**Hand-over after the customer visit: small camera quadcopter**

The customer supplies ready-to-sell flying toys to a large toy manufacturer. They want a beginner's camera quadcopter for indoor use and calm days outdoors, 100,000 a year. Their client reopens the price every year, so this is a cheap product. 

What they need:

- It must fit the client's carton insert ready to fly: 360 x 360 mm and 100 mm high.
- The mass ready to fly should be 120 g.
- It runs from one 3.7 V lithium cell, flies for 13 minutes and draws no more than 19 W on average. Their safety file covers nothing larger.
- It should lift at least 1.4 times its own weight at full stick.
- Parents complain about the shrill noise of the present toy. This one should be bearable in a living room.
- The phone shows a live 1080p picture. The user sets the view by hand, anywhere from straight ahead to straight down, and it stays there in flight.
- A child changes the battery without tools and can't connect it the wrong way round. It charges outside the aircraft from the client's USB lead, 5 V and 1 A, which contains the charger and ends in a keyed two-pole blade plug, 8 x 5 mm, rated 10 A.
- When it drifts into a flat wall, the blades mustn't touch. Whatever prevents that comes off without tools for outdoor flying.
- It survives a drop of 0.3 m onto its feet.
- The pilot can see it from below at dusk.
- Repair shops replace a motor or a broken arm with small hand tools and no soldering.

Processes and suppliers are open.

# The design

**What the numbers ask for**

Thirteen minutes at 19 W is 4.1 Wh. A 1,200 mAh cell holds 4.4 Wh, so that is the smallest sensible size; it measures 50 x 28 x 9 mm and weighs 21.5 g. My mass estimate is fuselage 24 g, arms 32, guards 7, motors 20, rotors 11, battery cartridge 29 and the rest 14: 137 g. That is over the target, and I size the drive for it. Each rotor then carries 0.137 x 9.81 / 4 = 0.34 N in hover. For a hard landing I take five times the weight on one foot, about 7 N.

**Large slow rotors, or small fast ones**

Hover power falls as the propeller grows. On a rotor square of 160 mm a propeller of 145 mm leaves 15 mm between tips, and guards round it still fit the carton. Its ideal hover power is about 1 W; I estimate 1.7 W at the shaft, which is 3.7 mN m at 4,400 rpm.

A cheap 8.5 x 20 mm coreless motor gives 0.71 mN m per ampere. Driving this propeller directly takes 3.7 / 0.71 = 5.2 A, close to its stall current of 5.7 A. A direct propeller of 65 mm suits the motor's speed but needs 145 / 65 = 2.2 times the power, about 27 W for the four motors. So each rotor gets one spur stage, 10 to 60 teeth. Slow blades should also sound lower, although the gears add their own noise.

**What the motor has left**

Through 6 to 1 at nine tenths, an ampere gives 3.8 mN m at the rotor. Hover takes about 1.1 A with friction. At 26,400 rpm the motor needs 1.95 V plus 0.7 V across its winding, so 3 W. Four motors, 2.4 W for electronics and lights, and the losses in wires and switches make about 15 W.

At 5,500 rpm lift is (5,500 / 4,400)² = 1.56 times the weight. That takes 5.8 mN m, above the 5 mN m I allow continuously but below the 7 mN m peak, so full stick is for short climbs. It also takes about 3.5 V at the motor. A lift of 1.4 still needs 3.3 V, which a tired cell may not hold.

**Gears and spindle**

Module 0.3 puts the centres 10.5 mm apart. The peak tooth force is 7 / 9 = 0.8 N on a face of 1.8 mm, only a few MPa. A PA6 pinion runs on an acetal wheel. The steel shaft, 1.49 mm, turns in two 1.5 x 4 x 2 mm ball bearings about 12 mm apart. Its collar rests on the upper bearing; an E-clip holds the wheel from below. Lift passes through clip and wheel hub into the lower bearing.

The motor stands shaft down beside the spindle. With cap, clip and wheel off, a pin through a hole in the housing's lid pushes it out downward. Three slots let the downwash reach the can.

**Fixed arms at 52 degrees**

Folding arms would pack smaller, but the carton takes the aircraft open, and four hinges with locks add mass and cost. The arms are fixed ABS channels closed below by PP covers.

They leave the body at 52 degrees to its long axis. At 45 degrees their roots would move 12 mm inward, and the inner screws would land on the 40 mm flight board. Each root has two screws at its ears and one 7.5 mm further in. A landing of 7 N on a foot, 59 mm out from the ears, presses the inner end onto its boss with 7 x 59 / 7.5 = 55 N, and the two ear screws hold 62 N between them. The third screw works when a knock bends the arm down. Ribs 1.8 mm thick join left and right roots across the deck.

**Keeping blades off the wall**

Full rings of 78 mm radius would just fit between the rotors, but have more than twice the length of a hoop over the outer corner, some 8 g more in all. I choose the corner hoops. A flat wall meets them about 10 mm before the blades. A chair leg between two guards can still reach a propeller; I ask the customer whether that may stay.

Each PP guard has two barbed tongues that pass through slots in the pod's wall and snap behind a bulkhead. They should let go at a firm pull of 15 to 25 N.

**Legs**

The belly reaches down to 28 mm above the floor and the camera, looking down, to about 30 mm. The 40 mm legs lean inward, so the feet stand on a square of about 155 mm. They are separate PP pieces, because they break first and are then cheap to replace.

**A view set by finger**

A servo would add mass and a driver. Instead the camera sits in a barrel with two pins in ears under the nose. A 1.5 mm foam washer on each side is squeezed into a 1 mm gap and gives the friction. Lugs stop the barrel at 0 and 90 degrees, and the ribbon has slack for the turn.

**A cartridge, not loose leads**

A pouch cell on wires under a hatch is cheaper, but a child would pull on the leads. The cell goes into a welded ABS case with its protection board and the socket for the client's plug. It slides in from the tail on rails, and a sprung acetal tongue latches it. Upside down, the tongue jams against a key under the deck roughly 10 mm before home, while the plug's blades reach only 4 mm into the case.

**Moulding at 100,000 a year**

All structural plastics are injection moulded. Walls are 0.75 to 1.05 mm, with draft on ribs and bosses. ABS serves where stiffness and screw bosses count; PP where pieces flex or take knocks. Left and right arms, covers and propellers are mirror pairs; pod caps, legs, guards and gears are the same at all corners. The shaft is headed, rolled and ground; foam pads are die cut.

**Wires and boards**

The controller limits each motor to 2 A. With electronics and lights the pack gives less than 9 A, through 10 A connectors. Each arm has one plug for its motor and one for its light, so either changes without soldering. The motor's leads run down a duct and through a fork under the arm's roof, clear of the gears. Lamps sit behind a long clear lens under each arm.

**Order of assembly**

Each arm is built complete: bearings, motor, spindle, wheel, clip, pod cap, light and cover, leg. Video board, battery plug and camera go into the belly; then follow lower shell, flight board and arms. The plugs are fitted before the upper shell closes the body. Propellers, caps, guards and the cartridge come last. To change a motor, the shop opens the upper shell, the arm's cover and its pod cap.

**Check against the brief**

- Carton 360 x 360 x 100 mm: met, 325 x 325 x 87 mm with guards.
- Mass 120 g: missed, about 137 g. Walls are already thin; cell and motors alone take 41.5 g. The surplus of 17 g is almost a third of the 56 g in fuselage and arms, so before release I ask the customer whether 137 g is acceptable; if not, both have to be laid out anew, and smaller.
- 13 minutes: to be tested; 15 W from 4.4 Wh gives about 18 minutes to an empty cell.
- 19 W average: to be tested; about 15 W calculated in hover.
- Lift 1.4 times the weight: to be tested; 1.56 calculated at 3.7 V, doubtful near the end of a charge. If the cell's discharge curve leaves less than 3.3 V at the motor, the gear ratio or the motor must change.
- Noise: to be tested; the teeth mesh at 26,400 / 60 x 10 = 4,400 Hz, which is shrill. If it carries, the gears or their housing must change.
- View from ahead to straight down: met, 0 to 90 degrees. Whether it stays put in flight is to be tested.
- Live 1080p: to be tested; the small video processor may limit the frame rate, which has to be worked out before release.
- Battery without tools, not reversible: met by latch, key and keyed plug.
- Charging from the client's lead: met, through the cartridge's own socket; the charger is in the lead.
- Flat wall: not shown. An unbent guard keeps the blades off by 10 mm in level flight and about 4 mm when the aircraft leans 20 degrees toward the wall, but a bump bends the hoop, which I estimate yields at about 3.5 N across it. How far it bends at drifting speed has to be worked out, and the hoop stiffened if that uses up the gap; bumps are then to be tested.
- Guards off without tools: to be tested; the pull of 15 to 25 N is an estimate, and the barbs need a flatter ramp if they hold harder.
- Drop of 0.3 m: to be tested; a foot should yield at about 14 N sideways. The fall's 0.40 J needs 14 mm of give on four feet at 7 N each, so the spring of legs and arms, and with it the true force, must be calculated first.
- Seen at dusk: to be tested.
- Calm days outdoors: to be tested.
- Repair without soldering: met. I specify spare motors with pinion and plug fitted, and spare arms with their bearings pressed in.
- Cheap: not costed yet; the costing is due before release. The 54 screws are the first thing to attack in the next price round. The model still has all 54 screws, and the fuselage and arms of the 137 g layout.

design.py (build123d, millimetres) builds the pieces and their assembly, and ends with product, the parts list, where each made piece names the folder of its shop programs. Its other words: bodies: what moves as one, the first standing still; joins: how the copies of a body hold; joints: a tree, each at 0 in the pose drawn; stops: copies that meet at the end of a range; couples: gears, screws, belts and cables; cables: drawn only; order: each copy with the way it comes from, and how far; show: about six seconds of the product at work; limbs: a latch, tab or flap that bends as part of its piece; yearly: how many are made in a year; spec: the ratings, loads, sizes and flows of such a product; drives: what moves each axis; tools: tool points with their payload; balances: it walks, flies, swims or balances. Part 1 of 3:

FILE: design.py
"""Camera quadcopter with four geared rotors, a hand-tilted camera and a battery cartridge."""

import functools
import math

from build123d import *


# ---------------------------------------------------------------- general
WALL, SMALL_WALL, COVER_WALL = 0.9, 1.05, 0.75  # of the large mouldings, of the small ones, and of the PP covers
DRAFT, LEAD_IN = 0.7, 30
SMALL_SCREW, SMALL_PILOT, SMALL_CLEAR, SMALL_WELL = 1.2, 0.95, 1.4, 2.7
BIG_SCREW, BIG_PILOT, BIG_CLEAR, BIG_WELL = 1.7, 1.35, 1.9, 3.5
BOSS_D, BIG_BOSS_D = 2.9, 3.4
BOARD_T = 0.8

# ---------------------------------------------------------------- rotor pattern
ROTOR_XY = 80  # the rotors stand on a square
ARM_ANGLE = 52  # from the long axis
GUARD_SKEW = 45 - ARM_ANGLE

# ---------------------------------------------------------------- fuselage (x from nose to tail)
SIDE_Y = 24.5
DECK_Z, RIM_Z, DECK_BEVEL = 51, 53.5, 2.3
FLOOR_Z = DECK_Z + WALL
SHELL_WALL, BELLY_WALL = 0.93, 0.8
NOSE_X, TAIL_X = -69.5, 73.5
PLAN = [(NOSE_X, 0), (-66.5, 12), (-60.5, 19.5), (-51, SIDE_Y), (51, SIDE_Y), (60, 21.5), (72.5, 16.5), (TAIL_X, 0)]
NOSE_KNEE_Z, NOSE_TOP_Z, NOSE_RAKE = 60.5, 78, 7  # above the knee the nose leans back
# x, belt (y, z), shoulder (y, z), crown z
CANOPY = [(-74, 20.5, 56, 15.5, 68, 69.6), (-60, 23.2, 60.5, 17.8, 70.2, 72), (-45, SIDE_Y, 64.6, 19, 71.8, 73.7), (-25, SIDE_Y, 66.4, 19, 73.2, 75.2),
          (0, SIDE_Y, 66.8, 19, 73.5, 75.7), (25, SIDE_Y, 66.4, 19, 72.8, 75.1), (45, SIDE_Y, 64.7, 18.5, 70.4, 72.8), (60, 22.5, 62.4, 17.5, 66.6, 68.8), (76, 18.5, 58, 15.5, 60.8, 62.2)]
SPINE, SPINE_H = [(-14, 1.5), (20, 4.5), (44, 5), (52, 3.5)], 0.5
SEAM_LINE = [(-18, 0), (-18, 8.5), (-28, 17), (-26.5, 26)]
TAIL_LINE, BUTTON_LINE = [(50, 6.5), (66, 10.5)], [(-30.5, 4.2), (-25, 6.5)]
GROOVE_W, GROOVE_DEPTH = 0.8, 0.3
GILL_X, GILL_PITCH, GILL_L, GILL_SKEW, GILL_Y = -22.2, 12.6, 8.6, 2.4, (19.4, 22.6)
NOSE_SLIT_Y, NOSE_SLIT_W = 4.8, 2
SCALLOP = [(-48, 19.6), (-35, 19.6), (-41, 21.4)]
FRONT_SCREWS = [(-47, -10), (-47, 10)]
TAIL_SCREWS = [(66, -11), (66, 11), (48, 0)]
SHELL_SEAT_Z = 54.4  # the upper shell's bosses stand on the lower shell's here
TAIL_SLOT = (59, 6.5, 15, 1.8)  # x, y, length, width
BAY_WINDOWS = [(35.8, 8.4, 12, 13.6), (13.2, 8.4, 24.2, 14), (-7, 9, 13, 15.4), (-36.1, 13.1, 12.6, 7.4), (-52.2, 9.8, 4, 5)]  # pairs: x, y, length, width
MIDDLE_WINDOWS = [(15.5, 19.6, 9), (-20.7, 9, 30), (-31.8, 5.2, 5), (-46, 17, 11.6)]  # x, length, width; the leads rise through the second
SPAR_T, SPAR_HALF = 1.8, (12.5, 18.2, 21.4)  # the beams between left and right arms; half spans at the foot, under and over the deck
BUTTON_X = -35.5
BUTTON_HEX = [(-6.5, 0), (-4, -5), (2, -5), (6, -2.5), (6, 2.5), (2, 5), (-4, 5)]
BUTTON_TOP_Z, BUTTON_SEAT_Z, BUTTON_TRAVEL, BUTTON_PLAY = 74.1, 71.5, 0.25, 0.25  # its top lies just under the crown
BUTTON_FLANGE_Z = (69.9, 71)  # 0.5 under its guide, so that the shell never holds the switch down
SWITCH_W, SWITCH_BODY_H, SWITCH_H, SWITCH_STEM_D = 6, 3.5, 9.5, 3.5

# ---------------------------------------------------------------- belly and camera
BELLY_Z, MOUTH_X, BELLY_FRONT_X = 29, 43, -55.5
# x, half width at the top, half width at the floor, corner radius
BELLY = [(BELLY_FRONT_X - 1, 13.5, 12, 3.5), (-40, 19.5, 17.6, 4), (24, 19.5, 17.6, 4), (MOUTH_X + 3, 19.5, 17, 8)]
BELLY_SCREWS = [(35, -17.2), (35, 17.2)]
VENT_X, VENT_PITCH, VENT_COUNT, VENT_Y, VENT_L, VENT_W, VENT_ANGLE = 31, 9.6, 5, 11.3, 10.5, 2, 60
MID_VENT_X, MID_VENT_PITCH = 24, 14.5
FLUTE_X, FLUTE_PITCH, FLUTE_COUNT, FLUTE_TOP_Z = -22.3, 2.6, 6, 45
BELLY_PAD = (-27, 14, 0.7)  # x, side, height
RAIL_Y, GUIDE_X, GUIDE_TOP_Z, HOLD_DOWN_X, BAY_PLAY = 6.6, (-6, BELLY_SCREWS[0][0] + 0.6), 39, (-8, -4), 0.35
BAY_KEY_X = 37  # the rear hold-down reaches this far, and stops an upturned cartridge by its latch before the plug's blades touch
CAMERA_X, CAMERA_Z, CAMERA_R, CAMERA_HALF = -63, 40, 7, 8.5
SNOUT_R, SNOUT_L, PIVOT_D = 5.8, 9.6, 4
EAR_Y, EAR_R = (9.5, 11.5), 5
LUG_R, LUG_HALF, LUG_Y = 9.3, 0.8, (3.7, 6.8)
PIVOT_SEAT_D = PIVOT_D + 0.25
WASHER_D, WASHER_T = 10, 1.5  # foam, squeezed by a third between camera and ear
MODULE_W, MODULE_X, LENS_D = 8.5, (-3, 2), 7
SHELL_PIN_D, SHELL_PIN, SHELL_POST_D = 1.2, (3.8, 3.1), 3.4

# ---------------------------------------------------------------- battery
CASE_FRONT_X, CASE_HALF, CASE_Z, CASE_NOSE = -11.5, 15.2, (34, 45.8), 0.5
BAY_ROOF_Z = CASE_Z[1] + BAY_PLAY
CAP_X, CAP_END_X, CAP_Z = MOUTH_X + 0.05, (54, 58), (30.2, DECK_Z - 0.25)
CELL_X, CELL_SIZE, CELL_PAD_X, CELL_PAD = 23.8, (50, 28, 9), 38, (12, 20)
CASE_WINDOWS = [(1.3, 5.7, 15.5, 8.8), (19.3, 5.7, 15.5, 8.8), (35, 9.9, 10, 4)]  # x, y, length, width
LATCH_HALF, LATCH_Z, LATCH_ROOT_X, LATCH_SCREW_X, LATCH_LIFT = 4.6, (31.2, 32.3), 49.3, 51, 4.1
THUMB_X, LATCH_STOP_X = (37.9, 43.3), (38, 39.6)  # the latch bends between the thumb pad and its root
CATCH_X, CATCH_TOP_Z, CATCH_DEPTH, CATCH_PLAY, NOTCH_X = (33.3, 34.5), 31, 0.8, 0.35, 36.5
GUARD_BOARD_X, GUARD_BOARD_SIZE, GUARD_BOARD_Z = -6.4, (7.8, 27.6), 36.2
PLUG_W, PLUG_H, PLUG_X, SOCKET_L = 8, 5, (-17.5, -12), 7.5
PLUG_Z = GUARD_BOARD_Z + BOARD_T + PLUG_H / 2

# ---------------------------------------------------------------- boards
FLIGHT_Z, FLIGHT_HALF, TONGUE_X, TONGUE_HALF = 55.5, 20, -42, 8
FLIGHT_SCREWS = [(sx * 17.3, sy * 17.3) for sx in (-1, 1) for sy in (-1, 1)]
ARM_SOCKET, EH_PITCH, EH_SIZE, EH_PLUG_TOP = (17, 5.6), 2.5, (3.8, 7.5, 6), 8.1  # JST EH, two poles along y
LIGHT_SOCKET, SH_PITCH, SH_PAIR_SIZE = (16.6, 12.9), 1, (2.9, 4, 4.25)  # JST SH, two poles along y
VIDEO_SOCKET_X, SH_SIZE, SH_PLUG_TOP = -28.6, (2.9, 6, 4.25), 6.3  # JST SH, four poles
SUPPLY_SOCKET_X, SUPPLY_PITCH, SUPPLY_SIZE, SUPPLY_PLUG_TOP = -23, 3, (3.8, 7, 6), 9
BAROMETER, FOAM_D, FOAM_HOLE_D, FOAM_T = (-8.9, -14.4), 10, 4, 1.5
ANTENNA_PAD = (4, -18)
VIDEO_X, VIDEO_Z, VIDEO_SIZE = -31.5, 34, (24, 30)
VIDEO_SCREWS = [(-9.3, -12), (9.3, 12)]  # from the board's middle
VIDEO_RESTS = [(-9.3, 12), (9.3, -12)]
VIDEO_LEAD, VIDEO_AERIAL = (2.5, 12.6), (6.4, -13)
CELL_TABS = (2.2, 11.6)  # from the protection board's middle

# ---------------------------------------------------------------- arm: origin on the rotor axis, +x outward, s = -x
SEAM_Z, SEAM_KNEE, SEAM_RISE = 49.5, 13, 0.114
BEAM_S = (15, 95)
BEAM_HALF, BEAM_TOP_HALF, BEAM_TOP_Z = (8, 14), (5.9, 9.8), (55.8, 68.4)
PANEL_DEPTH, PANEL_RIM, PANEL_Y = GROOVE_DEPTH, 1.7, (29, 53.5)
STRIPE_Y, STRIPE_PITCH, STRIPE_W = 55.5, 3.3, 1.9
ROOT_Y, ROOT_EARS, EAR_Z = 22.3, [(27.5, 18.7), (42.5, 18.7)], (56, 57.6)  # in the fuselage's frame
EAR_SEAT_Z, HEEL_T, HEEL_Z = 56.5, 1.7, (60, 65.5)  # the heel is screwed to the spar, so that the root bears bending both ways
HEEL_SCREW, HEEL_R = (ROOT_EARS[0][0], 11.2), BIG_WELL / 2 + WALL
WIRE_GATE_X, WIRE_GATE_TOP = (30.6, 39.4), 61.5
POD_R, POD_TOP_Z, CONE_TOP_R, CONE_TOP_Z, CROWN_Z = 13.6, 57.5, 5.2, 62.1, 63.7
TOWER_R, TOWER_Z = 3.3, (50.5, 64.3)
POD_RIBS = (-62, 0, 62)
TUBE_Z, GRIP_RIBS, GRIP_W = 53, (-122, -40, 40, 122), (0.3, 1.4)  # foot of the motor's tube; the ribs in it, and their width at crest and base
HOUSING_R, HOUSING_WALL, HOUSING_TOP_Z, DUCT_HALF, DUCT_S = 5.55, 0.95, 70.2, 3.9, (17.1, 18.2)
HOUSING_SLOTS, HOUSING_HOLE_D = [(-80, 61), (0, CROWN_Z + 0.3), (80, 61)], 3  # angle and foot of each slot; a worn motor is pushed out through the hole
LEAD_D, LEAD_BEND, HOLDER_S, HOLDER_Y = 0.7, 2.1, 46.5, -1.85  # the motor's leads, and the fork that holds them under the arm's roof
POD_SCREWS = [(0, -11.2), (0, 11.2)]
COVER_DEPTH, COVER_START, COVER_GAP = 3.8, 14.2, 0.2
COVER_SCREWS = [(-22.5, 0), (-70, 8), (-56, -7.9)]
LENS_S, LENS_SPAN, LENS_R, LENS_WALL, LENS_DROP = 46.5, 31, (3.6, 4.4), 0.8, 2.0
LENS_RIB_PITCH, LENS_RIBS, LENS_CROSS_RIBS = 1.2, 4, 14
LIGHT_SIZE, LIGHT_PIN_X, LIGHT_PIN_D, LIGHT_POST_X, LIGHT_PADS = (40, 3.6), 18.4, 1.2, 10, (-15.6, -13.4)
CAP_WALL_Z, CAP_FLOOR_Z, CAP_FLOOR_R, LOBE_S, LOBE_R = 43, 40, 6.3, 9.5, 8
CAP_STEP, CAP_VENT_R, CAP_VENT_W, CAP_VENT_ARC = 0.5, 10.3, 3.2, 46
LUG_T, CAP_RIB_Y, CAP_RIB_Z = 1.8, (-5.5, 0, 5.5), 42.4  # the ribs lead the leg's load to the cap's wall, and stay 1.4 under the wheel
LEG_TOP_Z, LEG_OUT, LEG_IN, LEG_HALF = 40, (-1, 11), (-5.2, 4.8), (5, 7.3)  # pairs: at the foot, at the top
LEG_POCKET_X, LEG_POCKET_HALF, LEG_POCKET_R, LEG_SHELF_Z = 6.1, 3.2, 0.8, 33.5
LEG_SCREW_X, LEG_SCREW_Z, LEG_SOCKET_Z, LEG_KEY_Y = 7.8, 36.4, 38, 4.2  # a spigot of the cap stands in the leg's head and takes its screw
LEG_WINDOWS = [[(-3.3, 21.5), (0, 10.5), (3.3, 21.5)], [(1.1, 2.2), (3.8, 2.2), (4.9, 19.5), (1.1, 7)], [(-1.1, 2.2), (-1.1, 7), (-4.9, 19.5), (-3.8, 2.2)]]  # y, z

# ---------------------------------------------------------------- guard: +x along the diagonal
GUARD_Z, GUARD_RISE, GUARD_H, GUARD_W, GUARD_DRAFT = 50.3, 8.5, 3.6, 2.3, 12  # its middle plane meets the rotor axis at GUARD_Z
GUARD_ROOT, GUARD_CORNER, GUARD_CORNER_R, GUARD_REACH = (12.5, 7.2), (77.5, 27.5), 8, 88.5
GUARD_SLOT_Y, GUARD_SLOT_TOP_Z, GUARD_LIP, GUARD_COLLAR_T = (5.3, 7.3), 54.5, (11, 8.85, 1.5), 1.9  # the lips: x, y, width
BULKHEAD_T, BULKHEAD_Z, WINDOW_TOP_Z = 1, 48.5, 52.3  # a wall across the pod, whose two windows hold the tips of the guard's tongues
GUARD_PLAY, GUARD_TIP_T, GUARD_KNEE_X, GUARD_BARB, GUARD_RAMP = 0.08, 1.2, 8, 0.7, 65
GUARD_TAB = (21, 3, 53.3, 54.6)  # reach, half width, underside, top

# ---------------------------------------------------------------- drive
MODULE, PINION_TEETH, WHEEL_TEETH, SHIFT, BACKLASH, DEDENDUM = 0.3, 10, 60, 0.3, 0.1, 1.4  # they run with their centres 0.1 off either way
RATIO = WHEEL_TEETH / PINION_TEETH
MOTOR_S = MODULE * (PINION_TEETH + WHEEL_TEETH) / 2
MOTOR_D, MOTOR_L, MOTOR_SHAFT_D, MOTOR_SHAFT_L, MOTOR_FACE_Z = 8.5, 20, 1, 5, 46.8
PINION_Z = (MOTOR_FACE_Z - MOTOR_SHAFT_L, 46.1)  # pressed on until the anvil meets the shaft's end
WHEEL_Z, WHEEL_WEB, WHEEL_HUB_D, WHEEL_HOLES = (43.8, 45.6), 0.8, 3.4, (4.75, 4, 5)  # the teeth run clear under the motor's nose; the holes: pitch radius, count, diameter
BEARING_D, BEARING_BORE, BEARING_W, RACE_D, BALL_D = 4, 1.5, 2, (2.3, 3.2), 0.7  # ball bearing 681X
SHAFT_WIRE, SHAFT_D, SHAFT_Z, COLLAR_H = 1.6, BEARING_BORE - 0.01, (41.9, 71.5), 0.5  # ground under the collar, so that it slides through the bearings
SHAFT_FLAT, SHAFT_FLAT_Z, WHEEL_PLAY, END_PLAY = 0.45, 49.5, 0.03, 0.2
SHAFT_TIP_D, SHAFT_TIP_Z, SHAFT_CONE = 1, 44.2, 0.6  # the tip that takes the clip, where it ends, and the length of the cone above it
CLIP_GROOVE_D, CLIP_D, CLIP_GAP, CLIP_T, CLIP_Z = 0.8, 2.2, 0.58, 0.2, 43.1  # DIN 6799 size 0.8: its groove lies under the flat, and so is round all the way
PRESS, MOTOR_GRIP = 0.04, 0.09
SLEEVE_D, SLEEVE_FLAT, SLEEVE_FLAT_Z, SLEEVE_Z, SLEEVE_FLOOR_Z = 3.6, 1.4, 74, TOWER_Z[1] + COLLAR_H, SHAFT_Z[1] + 0.5

# ---------------------------------------------------------------- propeller: blades along x
HUB_Z, HUB_SEAT_Z, HUB_TOP_Z, TIP_Z = 65.5, (77, 78.1), 79.2, 87
STEM_D, HUB_D, SPIGOT_D, SPIGOT_H = 5.6, 6.6, 4.4, 2.4
NAIL_GAP, NAIL_DEPTH = 0.5, 0.55  # under the cap's rim
CAP_PLAY, CAP_BEAD, CAP_BEAD_Z = 0.04, 0.12, HUB_TOP_Z + 0.9
BLADE_Y = (-6, 5, 16)
BLADE = [(0, 79.6, 75.2, 69.8, 0.95), (14, 79.7, 75.8, 70.1, 0.8), (41, 79.3, 76.3, 71.3, 0.72), (74, 78.2, 76.4, 73.2, 0.7)]  # radius, heights at BLADE_Y, thickness
BLADE_PLAN = [(1.5, -2.6), (8, -4.8), (70.5, -3.4), (72.3, -1.8), (72, 6.2), (14.3, 14.2), (4.5, 3.4), (1.5, 2.6)]


# ================================================================ moulded features
def slope(degrees):
    return math.tan(math.radians(degrees))


def between(x, xs, ys):
    """The straight line through two points, at x."""
    return ys[0] + (ys[1] - ys[0]) * (x - xs[0]) / (xs[1] - xs[0])


def rect(x0, x1, y0, y1):
    return [(x0, y0), (x1, y0), (x1, y1), (x0, y1)]


def centred(length, width):
    return rect(-length / 2, length / 2, -width / 2, width / 2)


def both_sides(half):
    """A closed outline from its half at +y."""
    return [(x, -y) for x, y in half] + [(x, y) for x, y in half[::-1] if y]


def flipped(points):
    return [(x, -y) for x, y in points[::-1]]


def inset(points, by):
    """The polygon with each side moved inward."""
    corners = [Vector(*p) for p in points]
    turn = math.copysign(1, sum(a.cross(b).Z for a, b in zip(corners, corners[1:] + corners[:1])))
    normals = [Vector(0, 0, turn).cross(b - a).normalized() for a, b in zip(corners, corners[1:] + corners[:1])]
    moved = [p + (m + n) * (by / (1 + m.dot(n))) for p, m, n in zip(corners, normals[-1:] + normals, normals)]
    return [(p.X, p.Y) for p in moved]


def stroke(line, width):
    """The outline of a strip along a polyline."""
    corners = [Vector(*p) for p in line]
    normals = [Vector(0, 0, 1).cross(b - a).normalized() for a, b in zip(corners, corners[1:])]
    steps = [(m + n) * (width / 2 / (1 + m.dot(n))) for m, n in zip(normals[:1] + normals, normals + normals[-1:])]
    return [(p.X, p.Y) for p in [p - d for p, d in zip(corners, steps)] + [p + d for p, d in zip(corners, steps)][::-1]]


def level(points, z):
    return Wire.make_polygon([(x, y, z) for x, y in points])


def ruled(*wires):
    return Solid.make_loft(list(wires), ruled=True)


def rib(points, root, tip, draft=DRAFT):
    """A prism along z that has this outline at its tip and grows toward its root."""
    if not draft:
        return Solid.extrude(Face(level(points, root)), (0, 0, tip - root))
    return ruled(level(inset(points, -abs(tip - root) * slope(draft)), root), level(points, tip))


def ramp(x0, x1, y0, y1, root, tip):
    """A rib along x whose rear end runs out at the lead-in's angle."""
    depth = abs(tip - root)
    return ruled(level(inset(rect(x0, x1 + depth / slope(LEAD_IN), y0, y1), -depth * slope(DRAFT)), root), level(rect(x0, x1, y0, y1), tip))


def turned(profile, x=0, y=0):
    """A solid of revolution about an upright axis, from (r, z) corners."""
    return Pos(x, y) * Solid.revolve(Face(Wire.make_polygon([(r, 0, z) for r, z in profile])), 360, Axis.Z)


def post(d, root, tip, x=0, y=0, draft=DRAFT):
    """A round boss or core pin along z, d across at its tip."""
    return turned([(0, root), (d / 2 + abs(tip - root) * slope(draft), root), (d / 2, tip), (0, tip)], x, y)


def bore(d, mouth, end, x=0, y=0, lead=0.2):
    """A straight hole with a lead-in at its mouth."""
    way = math.copysign(1, end - mouth)
    return turned([(0, mouth), (d / 2 + lead, mouth), (d / 2, mouth + way * lead), (d / 2, end), (0, end)], x, y)


def across(points, y0, y1):
    """A prism along y, from (x, z) corners."""
    return Solid.extrude(Face(Wire.make_polygon([(x, y0, z) for x, z in points])), (0, y1 - y0, 0))


class Rib(BasePartObject):
    def __init__(self, points, root, tip, draft=DRAFT, mode=Mode.ADD):
        super().__init__(Part([rib(points, root, tip, draft)]), mode=mode)


class Post(BasePartObject):
    def __init__(self, d, root, tip, draft=DRAFT, mode=Mode.ADD):
        super().__init__(Part([post(d, root, tip, draft=draft)]), mode=mode)


class Bore(BasePartObject):
    def __init__(self, d, mouth, end, lead=0.2, mode=Mode.SUBTRACT):
        super().__init__(Part([bore(d, mouth, end, lead=lead)]), mode=mode)


class Pilot(BasePartObject):
    """A cored screw hole with draft and a lead-in, d across at half its depth."""

    def __init__(self, d, mouth, end, mode=Mode.SUBTRACT):
        way, taper = math.copysign(1, end - mouth), abs(end - mouth) / 2 * slope(DRAFT)
        super().__init__(Part([turned([(0, mouth), (d / 2 + taper + 0.15, mouth), (d / 2 + taper, mouth + way * 0.2), (d / 2 - taper, end), (0, end)])]), mode=mode)


class Turned(BasePartObject):
    def __init__(self, profile, mode=Mode.ADD):
        super().__init__(Part([turned(profile)]), mode=mode)


# ================================================================ fuselage
def plan_wire(z, depth, rake=0.0):
    """The fuselage's outline at a height, moved inward by depth; rake pulls the nose back."""
    half = [(x + rake * share, y) for (x, y), share in zip(PLAN, (1, 0.85, 0.5, 0, 0, 0, 0, 0))]
    p = [Vector(x, y, z) for x, y in inset([(x, -y) for x, y in half] + half[-2:0:-1], depth)]
    arcs = [Edge.make_three_point_arc(p[a], p[b], p[c]) for a, b, c in ((13, 0, 1), (1, 2, 3), (11, 12, 13))]
    return Wire([*arcs[:2], *(Edge.make_line(p[k], p[k + 1]) for k in range(3, 11)), arcs[2]])


@functools.cache
def canopy(depth):
    """All that lies under the crown and its two sloping bands, depth below the skin."""
    wires = []
    for k, (x, belt_y, belt_z, y, z, crown) in enumerate(CANOPY):
        before, after = CANOPY[max(k - 1, 0)], CANOPY[min(k + 1, len(CANOPY) - 1)]
        drop = depth * math.hypot(1.01, (after[5] - before[5]) / (after[0] - before[0]))
        lean = (belt_y - y) / (z - belt_z)
        y += drop * lean - depth * math.hypot(1, lean)
        foot = y + lean * (z - drop - 44)
        p = [Vector(x, *q) for q in ((-foot, 44), (-y, z - drop), (0, crown - drop), (y, z - drop), (foot, 44))]
        wires.append(Wire([Edge.make_line(p[0], p[1]), Edge.make_three_point_arc(*p[1:4]), Edge.make_line(p[3], p[4]), Edge.make_line(p[4], p[0])]))
    return Solid.make_loft(wires)


@functools.cache
def flanks(depth, foot=RIM_Z):
    """The upright sides of the upper shell with the raked nose."""
    lean = lambda z: depth + (z - RIM_Z) * slope(1.2)
    return ruled(plan_wire(foot, lean(foot)), plan_wire(NOSE_KNEE_Z - depth * 0.2, lean(NOSE_KNEE_Z - depth * 0.2)), plan_wire(NOSE_TOP_Z, lean(NOSE_TOP_Z), NOSE_RAKE + depth * 0.15))


@functools.cache
def hull(depth):
    """The upper shell's skin (depth 0) or the room at that depth under it."""
    return flanks(depth, RIM_Z - bool(depth)) & canopy(depth)


ARM_PLACE = Pos(ROTOR_XY, ROTOR_XY) * Rot(0, 0, ARM_ANGLE)  # the rear right arm
IN_ARM = ARM_PLACE.inverse()  # the fuselage's frame as that arm sees it


def four_ways(shape):
    pair = [shape, shape.mirror(Plane.XZ)]
    return pair + [s.mirror(Plane.YZ) for s in pair]


def four_places(points):
    return [(sx * x, sy * y) for x, y in points for sx in (-1, 1) for sy in (-1, 1)]


def arm_gates():
    """The notches in the upper shell through which the arms enter."""
    wires = []
    for s in (50, BEAM_S[1]):
        half, top_half, top = (between(s, BEAM_S, v) for v in (BEAM_HALF, BEAM_TOP_HALF, BEAM_TOP_Z))
        side = [(half + 0.3, 48), (half + 0.15, seam_z(s)), (top_half + 0.12, top + 0.15)]
        wires.append(Wire.make_polygon([(-s, y, z) for y, z in side + [(-y, z) for y, z in side[::-1]]]))
    return four_ways((ARM_PLACE * ruled(*wires)) & rib(rect(0, 70, 20.5, 30), 40, 80, 0))


def gills():
    corners = [(0, GILL_Y[0]), (GILL_L, GILL_Y[0]), (GILL_L + GILL_SKEW, GILL_Y[1]), (GILL_SKEW, GILL_Y[1])]
    return [rib([(GILL_X + k * GILL_PITCH + x, side * y) for x, y in corners], 64, 80, 0) for k in range(3) for side in (-1, 1)]


def button_outline(grow=0.0):
    return inset([(BUTTON_X + x, y) for x, y in BUTTON_HEX], -grow)


@functools.cache
def spine(depth):
    """The ridge along the crown (depth 0) or the room at that depth under it."""
    return rib(inset(both_sides(SPINE), depth), 66, 78, 8) & canopy(depth - SPINE_H)


@functools.cache
def make_upper_shell():
    lines = [stroke(flipped(SEAM_LINE[1:]) + SEAM_LINE[1:], GROOVE_W)]
    lines += [stroke(side(line), GROOVE_W) for line in (TAIL_LINE, BUTTON_LINE) for side in (list, flipped)]
    lines += [side(outline) for outline in (SCALLOP, rect(NOSE_X - 1, -64.6, NOSE_SLIT_Y - NOSE_SLIT_W / 2, NOSE_SLIT_Y + NOSE_SLIT_W / 2)) for side in (list, flipped)]
    with BuildPart() as inside:  # bosses and the button's guide
        with Locations(*FRONT_SCREWS, *TAIL_SCREWS):
            Post(BIG_BOSS_D, 78, SHELL_SEAT_Z, 0.6)
        Rib(button_outline(BUTTON_PLAY + SMALL_WALL), 78, BUTTON_SEAT_Z)
        add(hull(SHELL_WALL / 2), mode=Mode.INTERSECT)
    with BuildPart() as grooves:
        for outline in lines:
            Rib(outline, RIM_Z - 0.5, 80, 0)
        add(hull(GROOVE_DEPTH), mode=Mode.SUBTRACT)
    with BuildPart() as shell:
        add(hull(0))
        add(spine(0))
        add(hull(SHELL_WALL), mode=Mode.SUBTRACT)
        add(spine(SMALL_WALL), mode=Mode.SUBTRACT)
        add(inside.part)
        add(grooves.part, mode=Mode.SUBTRACT)
        add(gills() + arm_gates(), mode=Mode.SUBTRACT)
        Rib(button_outline(BUTTON_PLAY), 68, 80, 0, Mode.SUBTRACT)
        with Locations(*FRONT_SCREWS, *TAIL_SCREWS):
            Pilot(BIG_PILOT, SHELL_SEAT_Z, SHELL_SEAT_Z + 8)
    return shell.part


@functools.cache
def make_power_button():
    top = BUTTON_TOP_Z
    with BuildPart() as button:
        Rib(button_outline(-0.05), BUTTON_FLANGE_Z[1], 77)
        split(bisect_by=Plane((BUTTON_X, 0, top), z_dir=(-slope(4.3), 0, 1)), keep=Keep.BOTTOM)  # follows the crown
        Rib(button_outline(1.1), *BUTTON_FLANGE_Z)  # retaining flange
        Rib(button_outline(-1.2), BUTTON_FLANGE_Z[0], top - 1.5, mode=Mode.SUBTRACT)
        with Locations((BUTTON_X, 0)):
            Post(2.2, top - 1.4, FLIGHT_Z + BOARD_T + SWITCH_H, 1)
        with Locations(Pos(BUTTON_X, 0, top) * Rot(0, -4.3, 0)):
            Turned([(0, 1), (4, 1), (3, 0), (2, -0.3), (0, -0.3)], Mode.SUBTRACT)  # finger dish
    return button.part


def deck_tray(depth):
    """The lower shell's bevelled outside (depth 0) or the room at that depth in it."""
    low, high = DECK_Z + depth, RIM_Z + bool(depth) * 0.5
    edge = lambda z: DECK_BEVEL * (RIM_Z - z) / (RIM_Z - DECK_Z) + depth * 1.5
    return ruled(plan_wire(low, edge(low)), plan_wire(high, edge(high)))


def ear_slab(side):
    """The drafted slab in which a camera ear and its finger lie."""
    return rib(rect(CAMERA_X - 8, BELLY_FRONT_X + 0.4, side * EAR_Y[0], side * EAR_Y[1]), DECK_Z, CAMERA_Z - EAR_R - 1, 0.5)


@functools.cache
def make_lower_shell():
    with BuildPart() as deck:
        add(deck_tray(0))
        add(deck_tray(WALL), mode=Mode.SUBTRACT)
        root = FLOOR_Z - 0.2
        lip = SIDE_Y - SHELL_WALL - 0.15
        for side in (-1, 1):  # lips that locate the upper shell
            Rib(rect(-8, 8, side * (lip - WALL), side * lip), RIM_Z - 1, RIM_Z + 1.2)
        Rib(rect(NOSE_X + 1.2, NOSE_X + 1.2 + WALL, -2.5, 2.5), RIM_Z - 1.05, RIM_Z + 1.2)
        with Locations(*four_places(ROOT_EARS)):
            Post(BOSS_D + 0.1, root, EAR_SEAT_Z)
        (spar_x, ear_y), (outer_x, _) = ROOT_EARS
        for end in (-1, 1):
            with Locations((end * spar_x, 0)):
                Rib(centred(SPAR_T, 2 * SPAR_HALF[2]), root, FLIGHT_Z)
                add(ruled(level(centred(SPAR_T + 0.05, 2 * SPAR_HALF[1]), DECK_Z + 0.2), level(centred(SPAR_T - 0.1, 2 * SPAR_HALF[0]), BAY_ROOF_Z)))
                for side in (-1, 1):
                    Rib(rect(-SPAR_T / 2 + 0.05, SPAR_T / 2 - 0.05, side * HEEL_SCREW[1], side * (SPAR_HALF[2] - 0.1)), FLIGHT_Z - 0.1, EAR_Z[0])
                    Rib(rect(0, end * (outer_x - spar_x), side * (ear_y + 0.2), side * (ear_y + 0.2 + WALL)), root, FLIGHT_Z - 0.3)
        with Locations(*four_places(ROOT_EARS)):
            Pilot(SMALL_PILOT, EAR_SEAT_Z, FLOOR_Z)
        with Locations(*four_places([HEEL_SCREW])):
            Post(BIG_BOSS_D, root, EAR_SEAT_Z)
            Pilot(BIG_PILOT, EAR_SEAT_Z, FLOOR_Z)
        with Locations(*FLIGHT_SCREWS):
            Post(BOSS_D, root, FLIGHT_Z)
            Pilot(SMALL_PILOT, FLIGHT_Z, FLOOR_Z - 0.1)
        Rib(rect(BUTTON_X - WALL / 2, BUTTON_X + WALL / 2, -6, 6), root, FLIGHT_Z)  # bears the push on the button
        for x, y in FRONT_SCREWS:  # and these lead it to the spar and the nose screws
            Rib(stroke([(-spar_x, y * 0.3), (x + 1, y * 0.95)], WALL), root, SHELL_SEAT_Z - 0.2)
        with Locations(*FRONT_SCREWS):
            Post(BIG_CLEAR + 2 * WALL, root, SHELL_SEAT_Z)
            Pilot(BIG_CLEAR, DECK_Z, SHELL_SEAT_Z)
        with Locations(*TAIL_SCREWS):
            Post(BIG_WELL + 2 * WALL, root, SHELL_SEAT_Z)
            Post(BIG_WELL, DECK_Z, SHELL_SEAT_Z - 1.2, mode=Mode.SUBTRACT)
            Bore(BIG_CLEAR, SHELL_SEAT_Z - 1.2, SHELL_SEAT_Z)
        with Locations(*BELLY_SCREWS):
            Bore(SMALL_CLEAR, FLOOR_Z, DECK_Z, 0.1)
        with BuildSketch(Plane.XY.offset(DECK_Z)):
            for side in (-1, 1):
                with Locations((TAIL_SLOT[0], side * TAIL_SLOT[1])):
                    SlotOverall(*TAIL_SLOT[2:])
                for x, y, length, width in BAY_WINDOWS:
                    with Locations((x, side * y)):
                        RectangleRounded(length, width, 1)
            for x, length, width in MIDDLE_WINDOWS:
                with Locations((x, 0)):
                    RectangleRounded(length, width, 1.5)
        extrude(amount=WALL, mode=Mode.SUBTRACT)
        under = DECK_Z + 0.2
        for span in (HOLD_DOWN_X, (spar_x, BAY_KEY_X)):  # lead the cartridge under the rear spar, and hold it on its rails
            add(ramp(*span, -WALL / 2, WALL / 2, under, BAY_ROOF_Z))
        Rib(rect(PLUG_X[0] + 2.3, PLUG_X[0] + 2.3 + WALL, -3, 3), under, PLUG_Z + PLUG_H / 2)  # holds the battery plug down
        for side in (-1, 1):
            Rib(rect(-5, 5, side * 17.6, side * 18.5), under, DECK_Z - 1.2)  # locates the belly
            Rib(rect(CAMERA_X - 1.7, CAMERA_X + 1.7, side * EAR_Y[0], side * (EAR_Y[1] - 0.2)), under, CAMERA_Z + 1.5)  # keeps the camera's pin in its ear
            Rib(rect(CAMERA_X - LUG_HALF - 1.8, CAMERA_X - LUG_HALF - 0.02, side * LUG_Y[0], side * LUG_Y[1]), under, CAMERA_Z + CAMERA_R + 0.4)  # stop for looking down
        with Locations((CAMERA_X, 0, CAMERA_Z)):
            Cylinder(PIVOT_SEAT_D / 2, 30, rotation=(90, 0, 0), mode=Mode.SUBTRACT)
    return deck.part


def tub_wire(x, top_half, floor_half, radius, depth, floor, top):
    """A section across x of a tub with leaning sides and round lower corners."""
    lean = (top_half - floor_half) / (DECK_Z - floor)
    side = lambda z: floor_half + lean * (z - floor) - depth
    low, r, tilt = floor + depth, radius - depth, math.atan(lean)
    centre = Vector(x, side(low + r) - r / math.cos(tilt), low + r)
    corner = [centre + Vector(0, math.sin(a), -math.cos(a)) * r for a in (0, math.pi / 4, math.pi / 2 - tilt)]
    right = corner + [Vector(x, side(top), top)]
    left = [Vector(p.X, -p.Y, p.Z) for p in right]
    return Wire([Edge.make_line(left[0], right[0]), Edge.make_three_point_arc(*right[:3]), Edge.make_line(right[2], right[3]), Edge.make_line(right[3], left[3]),
                 Edge.make_line(left[3], left[2]), Edge.make_three_point_arc(*left[2::-1])])


def mouth_x(z):
    return MOUTH_X - (DECK_Z - z) * slope(3)


@functools.cache
def belly_tub(depth):
    """The belly's outside (depth 0) or the room at that depth in it, open at the top and the rear."""
    tub = ruled(*(tub_wire(*row, depth, BELLY_Z, DECK_Z + bool(depth)) for row in BELLY))
    front = lambda z: BELLY_FRONT_X + depth + (DECK_Z - z) * slope(1)
    return tub & across([(front(20), 20), (mouth_x(20), 20), (mouth_x(60), 60), (front(60), 60)], -30, 30)


def on_video(points):
    return [(VIDEO_X + x, y) for x, y in points]


@functools.cache
def make_belly():
    wall, floor = BELLY_WALL, BELLY_Z + BELLY_WALL
    root = floor - 0.3
    flutes = [FLUTE_X - k * FLUTE_PITCH for k in range(FLUTE_COUNT)]
    with BuildPart() as inside:
        with Locations(*BELLY_SCREWS):
            Post(BOSS_D - 0.1, root, DECK_Z, 0.6)
        with Locations(*FRONT_SCREWS):
            Post(BIG_WELL + 2 * wall, root, DECK_Z, 0.6)
        with Locations(*on_video(VIDEO_SCREWS)):
            Post(BOSS_D, root, VIDEO_Z)
        with Locations(*on_video(VIDEO_RESTS)):
            Post(1.6, root, VIDEO_Z)
        for side in (-1, 1):
            add(ramp(CASE_FRONT_X - 0.6, CATCH_X[1], side * RAIL_Y - wall / 2, side * RAIL_Y + wall / 2, root, CASE_Z[0] - 0.1))  # rail
            Rib(rect(PLUG_X[0] + 1.2, CASE_FRONT_X - 0.5, side * (RAIL_Y - WALL / 2), side * (RAIL_Y + WALL / 2)), root, PLUG_Z + 1)  # boxes the plug in
            for x in GUIDE_X:  # slanted ribs that centre the cartridge
                near, far = CASE_HALF + BAY_PLAY + 0.1, BELLY[1][1]
                run, thick = (far - near) / slope(LEAD_IN), wall / math.sin(math.radians(LEAD_IN))
                Rib([(x - thick, side * near), (x, side * near), (x + run, side * far), (x + run - thick, side * far)], root, GUIDE_TOP_Z, 0.6)
            Rib(rect(CASE_FRONT_X - 0.2 - WALL, CASE_FRONT_X - 0.2, side * (PLUG_W / 2 + 0.15), side * 7.3), root, PLUG_Z + PLUG_H / 2)  # before the plug's flange
            Rib(rect(PLUG_X[0] + 0.9, PLUG_X[0] + 1.8, side * (PLUG_W / 2 + 0.15), side * 7.3), root, PLUG_Z + PLUG_H / 2)  # behind the plug's flange
        Rib(rect(PLUG_X[0] + 0.9, PLUG_X[0] + 1.8, -5, 5), root, PLUG_Z - PLUG_H / 2)
        Rib(rect(CASE_FRONT_X - 0.2 - WALL, CASE_FRONT_X - 0.2, -5, 5), root, PLUG_Z - PLUG_H / 2)
        Rib(rect(*CATCH_X, -RAIL_Y, RAIL_Y), root, CATCH_TOP_Z)
        add(belly_tub(wall / 2), mode=Mode.INTERSECT)
    with BuildPart() as grooves:
        with Locations(*[(x, 0) for x in flutes]):
            for side in (-1, 1):
                Rib(rect(-0.5, 0.5, side * 16.8, side * 21), BELLY_Z, FLUTE_TOP_Z)
        add(belly_tub(GROOVE_DEPTH), mode=Mode.SUBTRACT)
    with BuildPart() as ears:
        with BuildSketch(Plane.XZ):
            with Locations((CAMERA_X, CAMERA_Z)):
                Circle(EAR_R)
            Polygon((CAMERA_X, CAMERA_Z - EAR_R), (BELLY_FRONT_X + 1, CAMERA_Z - EAR_R), (BELLY_FRONT_X + 1, DECK_Z), (CAMERA_X + 2.8, DECK_Z), (CAMERA_X + 2.3, CAMERA_Z), align=None)
            with Locations((CAMERA_X, CAMERA_Z)):
                Circle(PIVOT_SEAT_D / 2, mode=Mode.SUBTRACT)
            Polygon((CAMERA_X - PIVOT_SEAT_D / 2, CAMERA_Z), (CAMERA_X + PIVOT_SEAT_D / 2, CAMERA_Z), (CAMERA_X + 2.5, DECK_Z + 1), (CAMERA_X - 2.5, DECK_Z + 1), align=None, mode=Mode.SUBTRACT)
        extrude(amount=15, both=True)
        add(ear_slab(-1) + ear_slab(1), mode=Mode.INTERSECT)
    with BuildPart() as belly:
        add(belly_tub(0))
        add(ears.part)
        add(belly_tub(wall), mode=Mode.SUBTRACT)
        add(inside.part)
        add(grooves.part, mode=Mode.SUBTRACT)
        x, side, height = BELLY_PAD
        Rib(rect(x - side / 2, x + side / 2, -side / 2, side / 2), BELLY_Z + 0.1, BELLY_Z - height, 20)
        Rib(inset(rect(x - side / 2, x + side / 2, -side / 2, side / 2), 1.4), BELLY_Z - height, BELLY_Z, 20, Mode.SUBTRACT)
        with Locations(*FRONT_SCREWS):
            Post(BIG_WELL, BELLY_Z - 1, DECK_Z - 1.2, 0.6, Mode.SUBTRACT)
            Bore(BIG_CLEAR, DECK_Z - 1.2, DECK_Z)
        with Locations(*BELLY_SCREWS):
            Pilot(SMALL_PILOT, DECK_Z, DECK_Z - 8)
        with Locations(*on_video(VIDEO_SCREWS)):
            Pilot(SMALL_PILOT, VIDEO_Z, floor)
        add([belly_openings(), ribbon_gate()], mode=Mode.SUBTRACT)
    return belly.part


@functools.cache
def belly_openings():
    """Vents, and the notch for the latch."""
    with BuildPart() as openings:
        with BuildSketch(Plane.XY.offset(BELLY_Z - 1)):
            for side in (-1, 1):
                with Locations(*[(VENT_X - k * VENT_PITCH, side * VENT_Y) for k in range(VENT_COUNT)]):
                    SlotOverall(VENT_L * 0.85, VENT_W, rotation=-side * VENT_ANGLE)
            with Locations(*[(MID_VENT_X - k * MID_VENT_PITCH, 0) for k in range(3)]):
                SlotOverall(VENT_L, VENT_W)
            Polygon(*rect(NOTCH_X, MOUTH_X + 1, -LATCH_HALF - 0.7, LATCH_HALF + 0.7), align=None)
        extrude(amount=4.6)
    return openings.part


def ribbon_gate():
    """The notch in the belly's front wall for the ribbon; its sill stops the camera's lugs."""
    return rib(rect(BELLY_FRONT_X - 0.5, BELLY_FRONT_X + 2, -LUG_Y[1] - 0.4, LUG_Y[1] + 0.4), DECK_Z + 1, CAMERA_Z - LUG_HALF, 3)


# ================================================================ camera: origin on the pivot, lens toward -x, pins along z
def along_lens(profile):
    """A solid of revolution about the lens axis, from (r, x) corners."""
    return Rot(0, 90, 0) * turned(profile)


def camera_openings():
    """For the lens, and for the ribbon."""
    return [along_lens([(0, -5), (LENS_D / 2 + 0.05, -5), (LENS_D / 2 + 0.05, -SNOUT_L + 0.2), (LENS_D / 2 + 1, -SNOUT_L - 0.7), (0, -SNOUT_L - 0.7)]), rib(rect(4, LUG_R + 1, -1, 1), -1, LUG_Y[0], 3)]


@functools.cache
def make_camera_shell():
    """One of two like halves."""
    with BuildPart() as shell:
        Turned([(0, 0), (CAMERA_R, 0), (CAMERA_R - 0.12, CAMERA_HALF - 1), (CAMERA_R - 1, CAMERA_HALF), (0, CAMERA_HALF)])
        add(along_lens([(0, 0), (SNOUT_R, 0), (SNOUT_R, -SNOUT_L + 0.7), (SNOUT_R - 0.7, -SNOUT_L), (0, -SNOUT_L - 0.5)]))
        split(bisect_by=Plane.XY)
        Rib(rect(CAMERA_R - 0.6, LUG_R, -LUG_HALF + 0.03, LUG_HALF - 0.03), LUG_Y[0], LUG_Y[1], 0.5)
        Turned([(0, CAMERA_HALF), (PIVOT_D / 2, CAMERA_HALF), (PIVOT_D / 2, EAR_Y[1]), (PIVOT_D / 2 - 0.3, EAR_Y[1] + 0.3), (0, EAR_Y[1] + 0.3)])
        wall = SMALL_WALL
        Turned([(0, 0), (CAMERA_R - wall, 0), (CAMERA_R - wall - 0.12, CAMERA_HALF - 1.6), (CAMERA_R - 1.7, CAMERA_HALF - wall), (0, CAMERA_HALF - wall)], Mode.SUBTRACT)
        add(along_lens([(0, 0), (SNOUT_R - wall, 0), (SNOUT_R - wall, -SNOUT_L + wall + 0.1), (0, -SNOUT_L + wall - 0.4)]), mode=Mode.SUBTRACT)
        Post(1.8, CAMERA_HALF - wall - 0.1, EAR_Y[1] - 0.8, mode=Mode.SUBTRACT)
        top, seat = CAMERA_HALF - wall + 0.05, MODULE_W / 2
        pin, socket = SHELL_PIN, (SHELL_PIN[0], -SHELL_PIN[1])
        with Locations(pin, socket):  # seats of the module, pin and socket
            Post(SHELL_POST_D, top, 0)
        for side in (-1, 1):
            Rib(rect(-wall, 0.1, side * (seat + 0.12), side * (CAMERA_R - wall / 2 - 0.2)), top, 0)
        Rib(rect(MODULE_X[0] - 0.1 - wall, MODULE_X[0] - 0.1, -4.8, 4.8), top, LENS_D / 2 + 0.05)
        Rib(rect(MODULE_X[0] - 0.3, MODULE_X[1] + 0.3, 1.8, 1.8 + wall), top, seat + 0.02)
        with Locations(pin):
            Turned([(0, 0.1), (SHELL_PIN_D / 2, 0.1), (SHELL_PIN_D / 2, -1.8), (SHELL_PIN_D / 2 - 0.2, -2), (0, -2)])
        with Locations(socket):
            Bore(SHELL_PIN_D + 0.12, 0, 2.8, 0.1)
        add(camera_openings(), mode=Mode.SUBTRACT)
    return shell.part


def make_friction_washer():
    with BuildPart() as washer:
        with BuildSketch():
            Circle(WASHER_D / 2)
            Circle(PIVOT_D / 2, mode=Mode.SUBTRACT)
        extrude(amount=WASHER_T)
    return washer.part


def make_camera_module():
    with BuildPart() as module:
        with Locations((sum(MODULE_X) / 2, 0)):
            Box(MODULE_X[1] - MODULE_X[0], MODULE_W, MODULE_W)
        add(along_lens([(0, 0), (LENS_D / 2 - 0.5, 0), (LENS_D / 2 - 0.5, -6), (LENS_D / 2, -6), (LENS_D / 2, -9.2), (LENS_D / 2 - 0.3, -9.5), (2.4, -9.5), (1.2, -8.9), (0, -9.2)]))
    return module.part


# ================================================================ battery
def cap_wire(z, depth, tuck=0.0):
    """The outline of the cartridge's end cap at a height; tuck draws its sides in."""
    half, end = between(z, CAP_Z, (17, BELLY[-1][1])) - depth - tuck, between(z, CAP_Z, CAP_END_X) - depth
    front = CAP_X + depth + (CAP_Z[1] - z) * slope(DRAFT)
    p = [Vector(x, y, z) for x, y in ((front, half), (end - 6.2 + depth * 0.3, half - 2), (end - 1.2, half - 7.6 + depth * 0.6), (end, 0))]
    q = [Vector(v.X, -v.Y, z) for v in p]
    return Wire([Edge.make_line(p[0], q[0]), Edge.make_three_point_arc(*q[:3]), Edge.make_three_point_arc(q[2], p[3], p[2]), Edge.make_three_point_arc(*p[2::-1])])


def case_nose(within):
    """The chamfered front corner of the cartridge, seen from above."""
    x, y = CASE_FRONT_X + within, CASE_HALF - within
    return [(x, y - 1.6 * CASE_NOSE), (x + 1.6 * CASE_NOSE, y)]


@functools.cache
def case_body(depth):
    """The battery case's outside (depth 0) or the room at that depth in it."""
    over = bool(depth)
    with BuildPart() as body:
        add(ruled(cap_wire(CAP_Z[0] + depth, depth, 3.6 - depth * 0.6), cap_wire(CASE_Z[0] - 0.3 + depth * 0.4, depth), cap_wire(CAP_Z[1] + over, depth)))
        Rib(rect(CAP_X - 2, CAP_END_X[1], -LATCH_HALF - 0.3 - depth, LATCH_HALF + 0.3 + depth), CAP_Z[0] - 1, CASE_Z[0] + depth, mode=Mode.SUBTRACT)  # channel for the latch
        Rib(rect(CAP_END_X[0] + 0.9 - depth, CAP_END_X[1] + 2, -8.5 - depth, 8.5 + depth), CAP_Z[0] - 1, 46 + depth, mode=Mode.SUBTRACT)  # finger recess
        top = CASE_Z[1] - WALL + over * 2
        Rib(inset(both_sides([*case_nose(0.1), (CAP_X + 3 + depth, CASE_HALF - 0.1)]), depth), top, CASE_Z[0] + depth, 0.6)
    return body.part


@functools.cache
def case_openings():
    with BuildPart() as openings:
        with BuildSketch(Plane.XY.offset(CASE_Z[0] - 0.5)) as windows:
            for x, y, length, width in CASE_WINDOWS:
                with Locations((x, -y), (x, y)):
                    Rectangle(length, width)
            with Locations((33.2, 0)):
                Rectangle(8.8, 10.4)  # over the latch's hook
            chamfer(windows.vertices(), 1)
        extrude(amount=WALL + 1)
    return openings.part


def case_notches():
    """For the socket, and for the lid."""
    return [rib(rect(CASE_FRONT_X - 1, CASE_FRONT_X + WALL + 0.5, -PLUG_W / 2 - 0.1, PLUG_W / 2 + 0.1), CASE_Z[1] + 1, PLUG_Z - PLUG_H / 2 - 0.1),
            rib(rect(CAP_X - 1, CAP_X + WALL + 0.6, -CASE_HALF - 0.1, CASE_HALF + 0.1), CAP_Z[1] + 1, CASE_Z[1] - WALL)]

@functools.cache
def make_battery_case():
    floor = CASE_Z[0] + WALL
    with BuildPart() as case:
        add(case_body(0))
        add(case_body(WALL), mode=Mode.SUBTRACT)
        add([case_openings(), *case_notches()], mode=Mode.SUBTRACT)
        add(across([(CASE_FRONT_X, CASE_Z[0]), (CASE_FRONT_X + 0.1 + CASE_NOSE, CASE_Z[0]), (CASE_FRONT_X, CASE_Z[0] + 0.1 + CASE_NOSE)], -CASE_HALF, CASE_HALF), mode=Mode.SUBTRACT)  # lead-in
        with Locations((LATCH_SCREW_X, 0)):
            Post(BOSS_D, floor - 0.2, floor + 2.2)
        Rib(rect(LATCH_ROOT_X, LATCH_SCREW_X + 1.8, -1.7, 1.7), CASE_Z[0] + 0.2, LATCH_Z[1])
        with Locations((LATCH_SCREW_X, 0)):
            Pilot(SMALL_PILOT, LATCH_Z[1], floor + 1.3)
        edge = GUARD_BOARD_X + GUARD_BOARD_SIZE[0] / 2 + 0.15
        for side in (-1, 1):  # ledges for the protection board, walls between its edge and the cell, and stops behind the cell
            Rib(rect(edge, edge + WALL, side * 10.3, side * (CASE_HALF - WALL / 2)), floor - 0.2, GUARD_BOARD_Z + BOARD_T + 1.2)
            Rib(rect(CASE_FRONT_X + 0.6, edge + WALL / 2, side * 11, side * (11 + WALL)), floor - 0.2, GUARD_BOARD_Z)
            Rib(rect(CELL_X + CELL_SIZE[0] / 2 + 0.3, CELL_X + CELL_SIZE[0] / 2 + 0.3 + WALL, side * 3, side * 5.6), floor - 0.2, floor + 5)
    return case.part


@functools.cache
def make_battery_lid():
    under = CASE_Z[1] - WALL
    with BuildPart() as lid:
        with BuildSketch(Plane.XY.offset(under)):
            Polygon(*both_sides([*case_nose(0), (CAP_X + 3.5, CASE_HALF), (CAP_END_X[0] - 3.2, 12.8), (CAP_END_X[0] - 0.4, 8.2)]), align=None)
        extrude(amount=WALL)
        chamfer(lid.edges().group_by(Axis.Z)[-1].group_by(Axis.X)[0], CASE_NOSE)
        back, cheek = CASE_FRONT_X + SOCKET_L + 0.1, PLUG_W / 2 + 0.1
        for side in (-1, 1):  # tongues that locate it, and the cheeks of a hood round the socket
            Rib(rect(CASE_FRONT_X + 1.6, CASE_FRONT_X + 8, side * (CASE_HALF - 2 * WALL - 0.1), side * (CASE_HALF - WALL - 0.1)), under + 0.2, under - 1.2)
            Rib(rect(CASE_FRONT_X + WALL + 0.3, back + WALL / 2, side * cheek, side * (cheek + WALL)), under + 0.2, PLUG_Z + 0.4)
        Rib(rect(back, back + WALL, -cheek - WALL + 0.1, cheek + WALL - 0.1), under + 0.2, GUARD_BOARD_Z + BOARD_T + 0.15)  # the hood's back takes the plug's push, and holds the board down
        Rib(rect(CASE_FRONT_X + 0.05, CASE_FRONT_X + 0.05 + WALL, -PLUG_W / 2, PLUG_W / 2), under + 0.2, PLUG_Z + PLUG_H / 2 + 0.05)  # holds the socket down
    return lid.part


@functools.cache
def make_battery_latch():
    low, high = LATCH_Z
    hook, barb = CATCH_X[0] - CATCH_PLAY, CATCH_TOP_Z - CATCH_DEPTH
    with BuildPart() as latch:
        with BuildSketch(Plane.XY.offset(low)) as plan:
            Polygon(*rect(hook - 3, LATCH_SCREW_X + 2.4, -LATCH_HALF, LATCH_HALF), align=None)
            fillet(plan.vertices(), 0.8)
        extrude(amount=high - low)
        add(across([(hook - 2.6, low + 0.1), (hook - 0.6, barb), (hook, barb), (hook, low + 0.1)], -LATCH_HALF + 0.8, LATCH_HALF - 0.8))
        Rib(rect(*THUMB_X, -LATCH_HALF + 0.6, LATCH_HALF - 0.6), low + 0.1, low - 0.7, 10)  # thumb pad
        with Locations((sum(THUMB_X) / 2, 0)), GridLocations(1.3, 0, 4, 1):
            Rib(centred(0.6, 5.2), low - 0.6, low - 1.15, 15)
        Rib(rect(*LATCH_STOP_X, -LATCH_HALF + 0.4, LATCH_HALF - 0.4), high - 0.1, CASE_Z[0], 3)  # meets the case before a thumb can overbend the latch
        split(bisect_by=Plane((LATCH_ROOT_X, 0, CASE_Z[0]), z_dir=(-slope(LATCH_LIFT), 0, 1)), keep=Keep.BOTTOM)
        with Locations((LATCH_SCREW_X, 0)):
            Bore(SMALL_CLEAR, low, high, 0.1)
    return latch.part


def make_cell():
    with BuildPart() as cell:
        Box(*CELL_SIZE, align=(Align.CENTER, Align.CENTER, Align.MIN))
        fillet(cell.edges().filter_by(Axis.X), 1.5)
    return cell.part


def make_cell_pad():
    with BuildPart() as pad:
        with BuildSketch():
            RectangleRounded(*CELL_PAD, 2)
        extrude(amount=CASE_Z[1] - CASE_Z[0] - 2 * WALL - CELL_SIZE[2] + 0.5)  # squeezed by a third
    return pad.part


def make_battery_socket():
    """On the protection board; origin under its mouth."""
    with BuildPart() as socket:
        Box(SOCKET_L, PLUG_W, PLUG_H, align=(Align.MIN, Align.CENTER, Align.MIN))
        with Locations((0, -2, PLUG_H / 2), (0, 2, PLUG_H / 2)):
            Box(10, 0.7, 2.8, mode=Mode.SUBTRACT)
            add(Rot(0, 90, 0) * ruled(level(centred(3.8, 1.7), 0), level(centred(2.8, 0.7), 0.9)), mode=Mode.SUBTRACT)  # funnels for the blades
        with Locations((0, 0.6, PLUG_H - 0.9)):
            Box(6, 1.2, 1, mode=Mode.SUBTRACT)  # keyway
    return socket.part


def make_battery_plug():
    """In the belly; origin on the battery's axis."""
    with BuildPart() as plug:
        with Locations((PLUG_X[0], 0, 0)):
            Box(PLUG_X[1] - PLUG_X[0], PLUG_W, PLUG_H, align=(Align.MIN, Align.CENTER, Align.CENTER))
        with Locations((PLUG_X[0] + 1.95, 0, 0)):
            Box(2.8, PLUG_W + 3, PLUG_H, align=(Align.MIN, Align.CENTER, Align.CENTER))  # flange
        with Locations((PLUG_X[1], -2, 0), (PLUG_X[1], 2, 0)):
            Box(4.6, 0.6, 2.4, align=(Align.MIN, Align.CENTER, Align.CENTER))  # blades
        with Locations((PLUG_X[1], 0.6, PLUG_H / 2 - 0.9)):
            Box(2.6, 0.9, 0.7, align=(Align.MIN, Align.CENTER, Align.CENTER))  # key
    return plug.part


# ================================================================ arm
def seam_z(s):
    return SEAM_Z + max(s - SEAM_KNEE, 0) * SEAM_RISE


def under_seam(lift=0.0):
    """All that lies under the seam between an arm and its cover and cap."""
    return across([(60, 10), (60, SEAM_Z + lift), (-SEAM_KNEE, SEAM_Z + lift), (-150, seam_z(150) + lift), (-150, 10)], -70, 70)


def outboard_of(y):
    """All that lies beyond that distance from the fuselage's middle, in the arm's frame."""
    return IN_ARM * rib(rect(-50, 150, y + 0.2, 150), 44, 72, 1)


def beam(depth, sink=0.0):
    """The arm's tapering beam, depth under its skin; sink lowers its top further."""
    wires = []
    for s in (7, BEAM_S[1]):
        half, top_half, top = (between(s, BEAM_S, v) for v in (BEAM_HALF, BEAM_TOP_HALF, BEAM_TOP_Z))
        seam = SEAM_Z + (s - SEAM_KNEE) * SEAM_RISE
        side = [(between(z, (seam, top), (half, top_half)) - depth * 1.05, z) for z in (seam - 1.5 - depth, top - depth - sink)]
        wires.append(Wire.make_polygon([(-s, y, z) for y, z in side + [(-y, z) for y, z in side[::-1]]]))
    return ruled(*wires)


def pod_r(z):
    return POD_R - abs(z - SEAM_Z) * slope(1)


@functools.cache
def arm_body(depth):
    """Beam, pod and motor housing: the skin (depth 0) or the room at that depth under it."""
    wall = depth * HOUSING_WALL / WALL
    foot, top = SEAM_Z - 1.5 - depth, HOUSING_TOP_Z - depth
    lean = (DUCT_S[1] - DUCT_S[0]) / (HOUSING_TOP_Z - BEAM_TOP_Z[0])
    duct = [rect(-DUCT_S[0] + wall - lean * (HOUSING_TOP_Z - z), -MOTOR_S, -half, half) for z in (51, top) for half in [DUCT_HALF - wall + (top - z) * slope(DRAFT)]]
    with BuildPart() as body:
        add(beam(depth, PANEL_DEPTH * depth / WALL) & outboard_of(ROOT_Y + depth))
        Turned([(0, foot), (POD_R - depth + (SEAM_Z - foot) * slope(1), foot), (pod_r(POD_TOP_Z) - depth, POD_TOP_Z - depth * 0.6),
                (CONE_TOP_R - depth, CONE_TOP_Z - depth * 0.6), (CONE_TOP_R - 0.05 - depth, CROWN_Z - depth), (0, CROWN_Z - depth)])
        with Locations((-MOTOR_S, 0)):
            Post(2 * (HOUSING_R - wall), 51, top, 1)
        add(ruled(level(duct[0], 51), level(duct[1], top)))
    return body.part


def housing_slots():
    """Cooling slots down the motor housing, through which the downwash reaches the can."""
    return [Pos(-MOTOR_S, 0) * Rot(0, 0, angle) * rib(rect(HOUSING_R - HOUSING_WALL - 0.35, HOUSING_R + 0.6, -1, 1), HOUSING_TOP_Z + 1, foot, 1) for angle, foot in HOUSING_SLOTS]


def guard_ways():
    """For each tongue of the guard, the slot in the pod's wall and the window in the bulkhead."""
    way = [(-BULKHEAD_T, SEAM_Z), (POD_R + 1, SEAM_Z), (POD_R + 1, GUARD_SLOT_TOP_Z), (GUARD_KNEE_X, GUARD_SLOT_TOP_Z), (BULKHEAD_T, WINDOW_TOP_Z), (-BULKHEAD_T, WINDOW_TOP_Z)]
    return [Rot(0, 0, GUARD_SKEW) * across(way, side * GUARD_SLOT_Y[0], side * GUARD_SLOT_Y[1]) for side in (-1, 1)]


def pod_seam():
    """The line across the pod's wall over the guard's slots."""
    band = turned(rect(pod_r(GUARD_SLOT_TOP_Z) - GROOVE_DEPTH + 0.1, POD_R + 1, GUARD_SLOT_TOP_Z - GROOVE_W / 2, GUARD_SLOT_TOP_Z))
    return Rot(0, 0, GUARD_SKEW) * (band & rib(rect(0, POD_R + 1, -sum(GUARD_SLOT_Y) / 2, sum(GUARD_SLOT_Y) / 2), SEAM_Z, POD_TOP_Z, 0))


def wire_gate():
    return IN_ARM * rib(rect(*WIRE_GATE_X, ROOT_Y - 1, ROOT_Y + WALL + 0.5), 50, WIRE_GATE_TOP, 3)


def roof_z(s):
    """The underside of the beam's top."""
    return between(s, BEAM_S, BEAM_TOP_Z) - WALL - PANEL_DEPTH
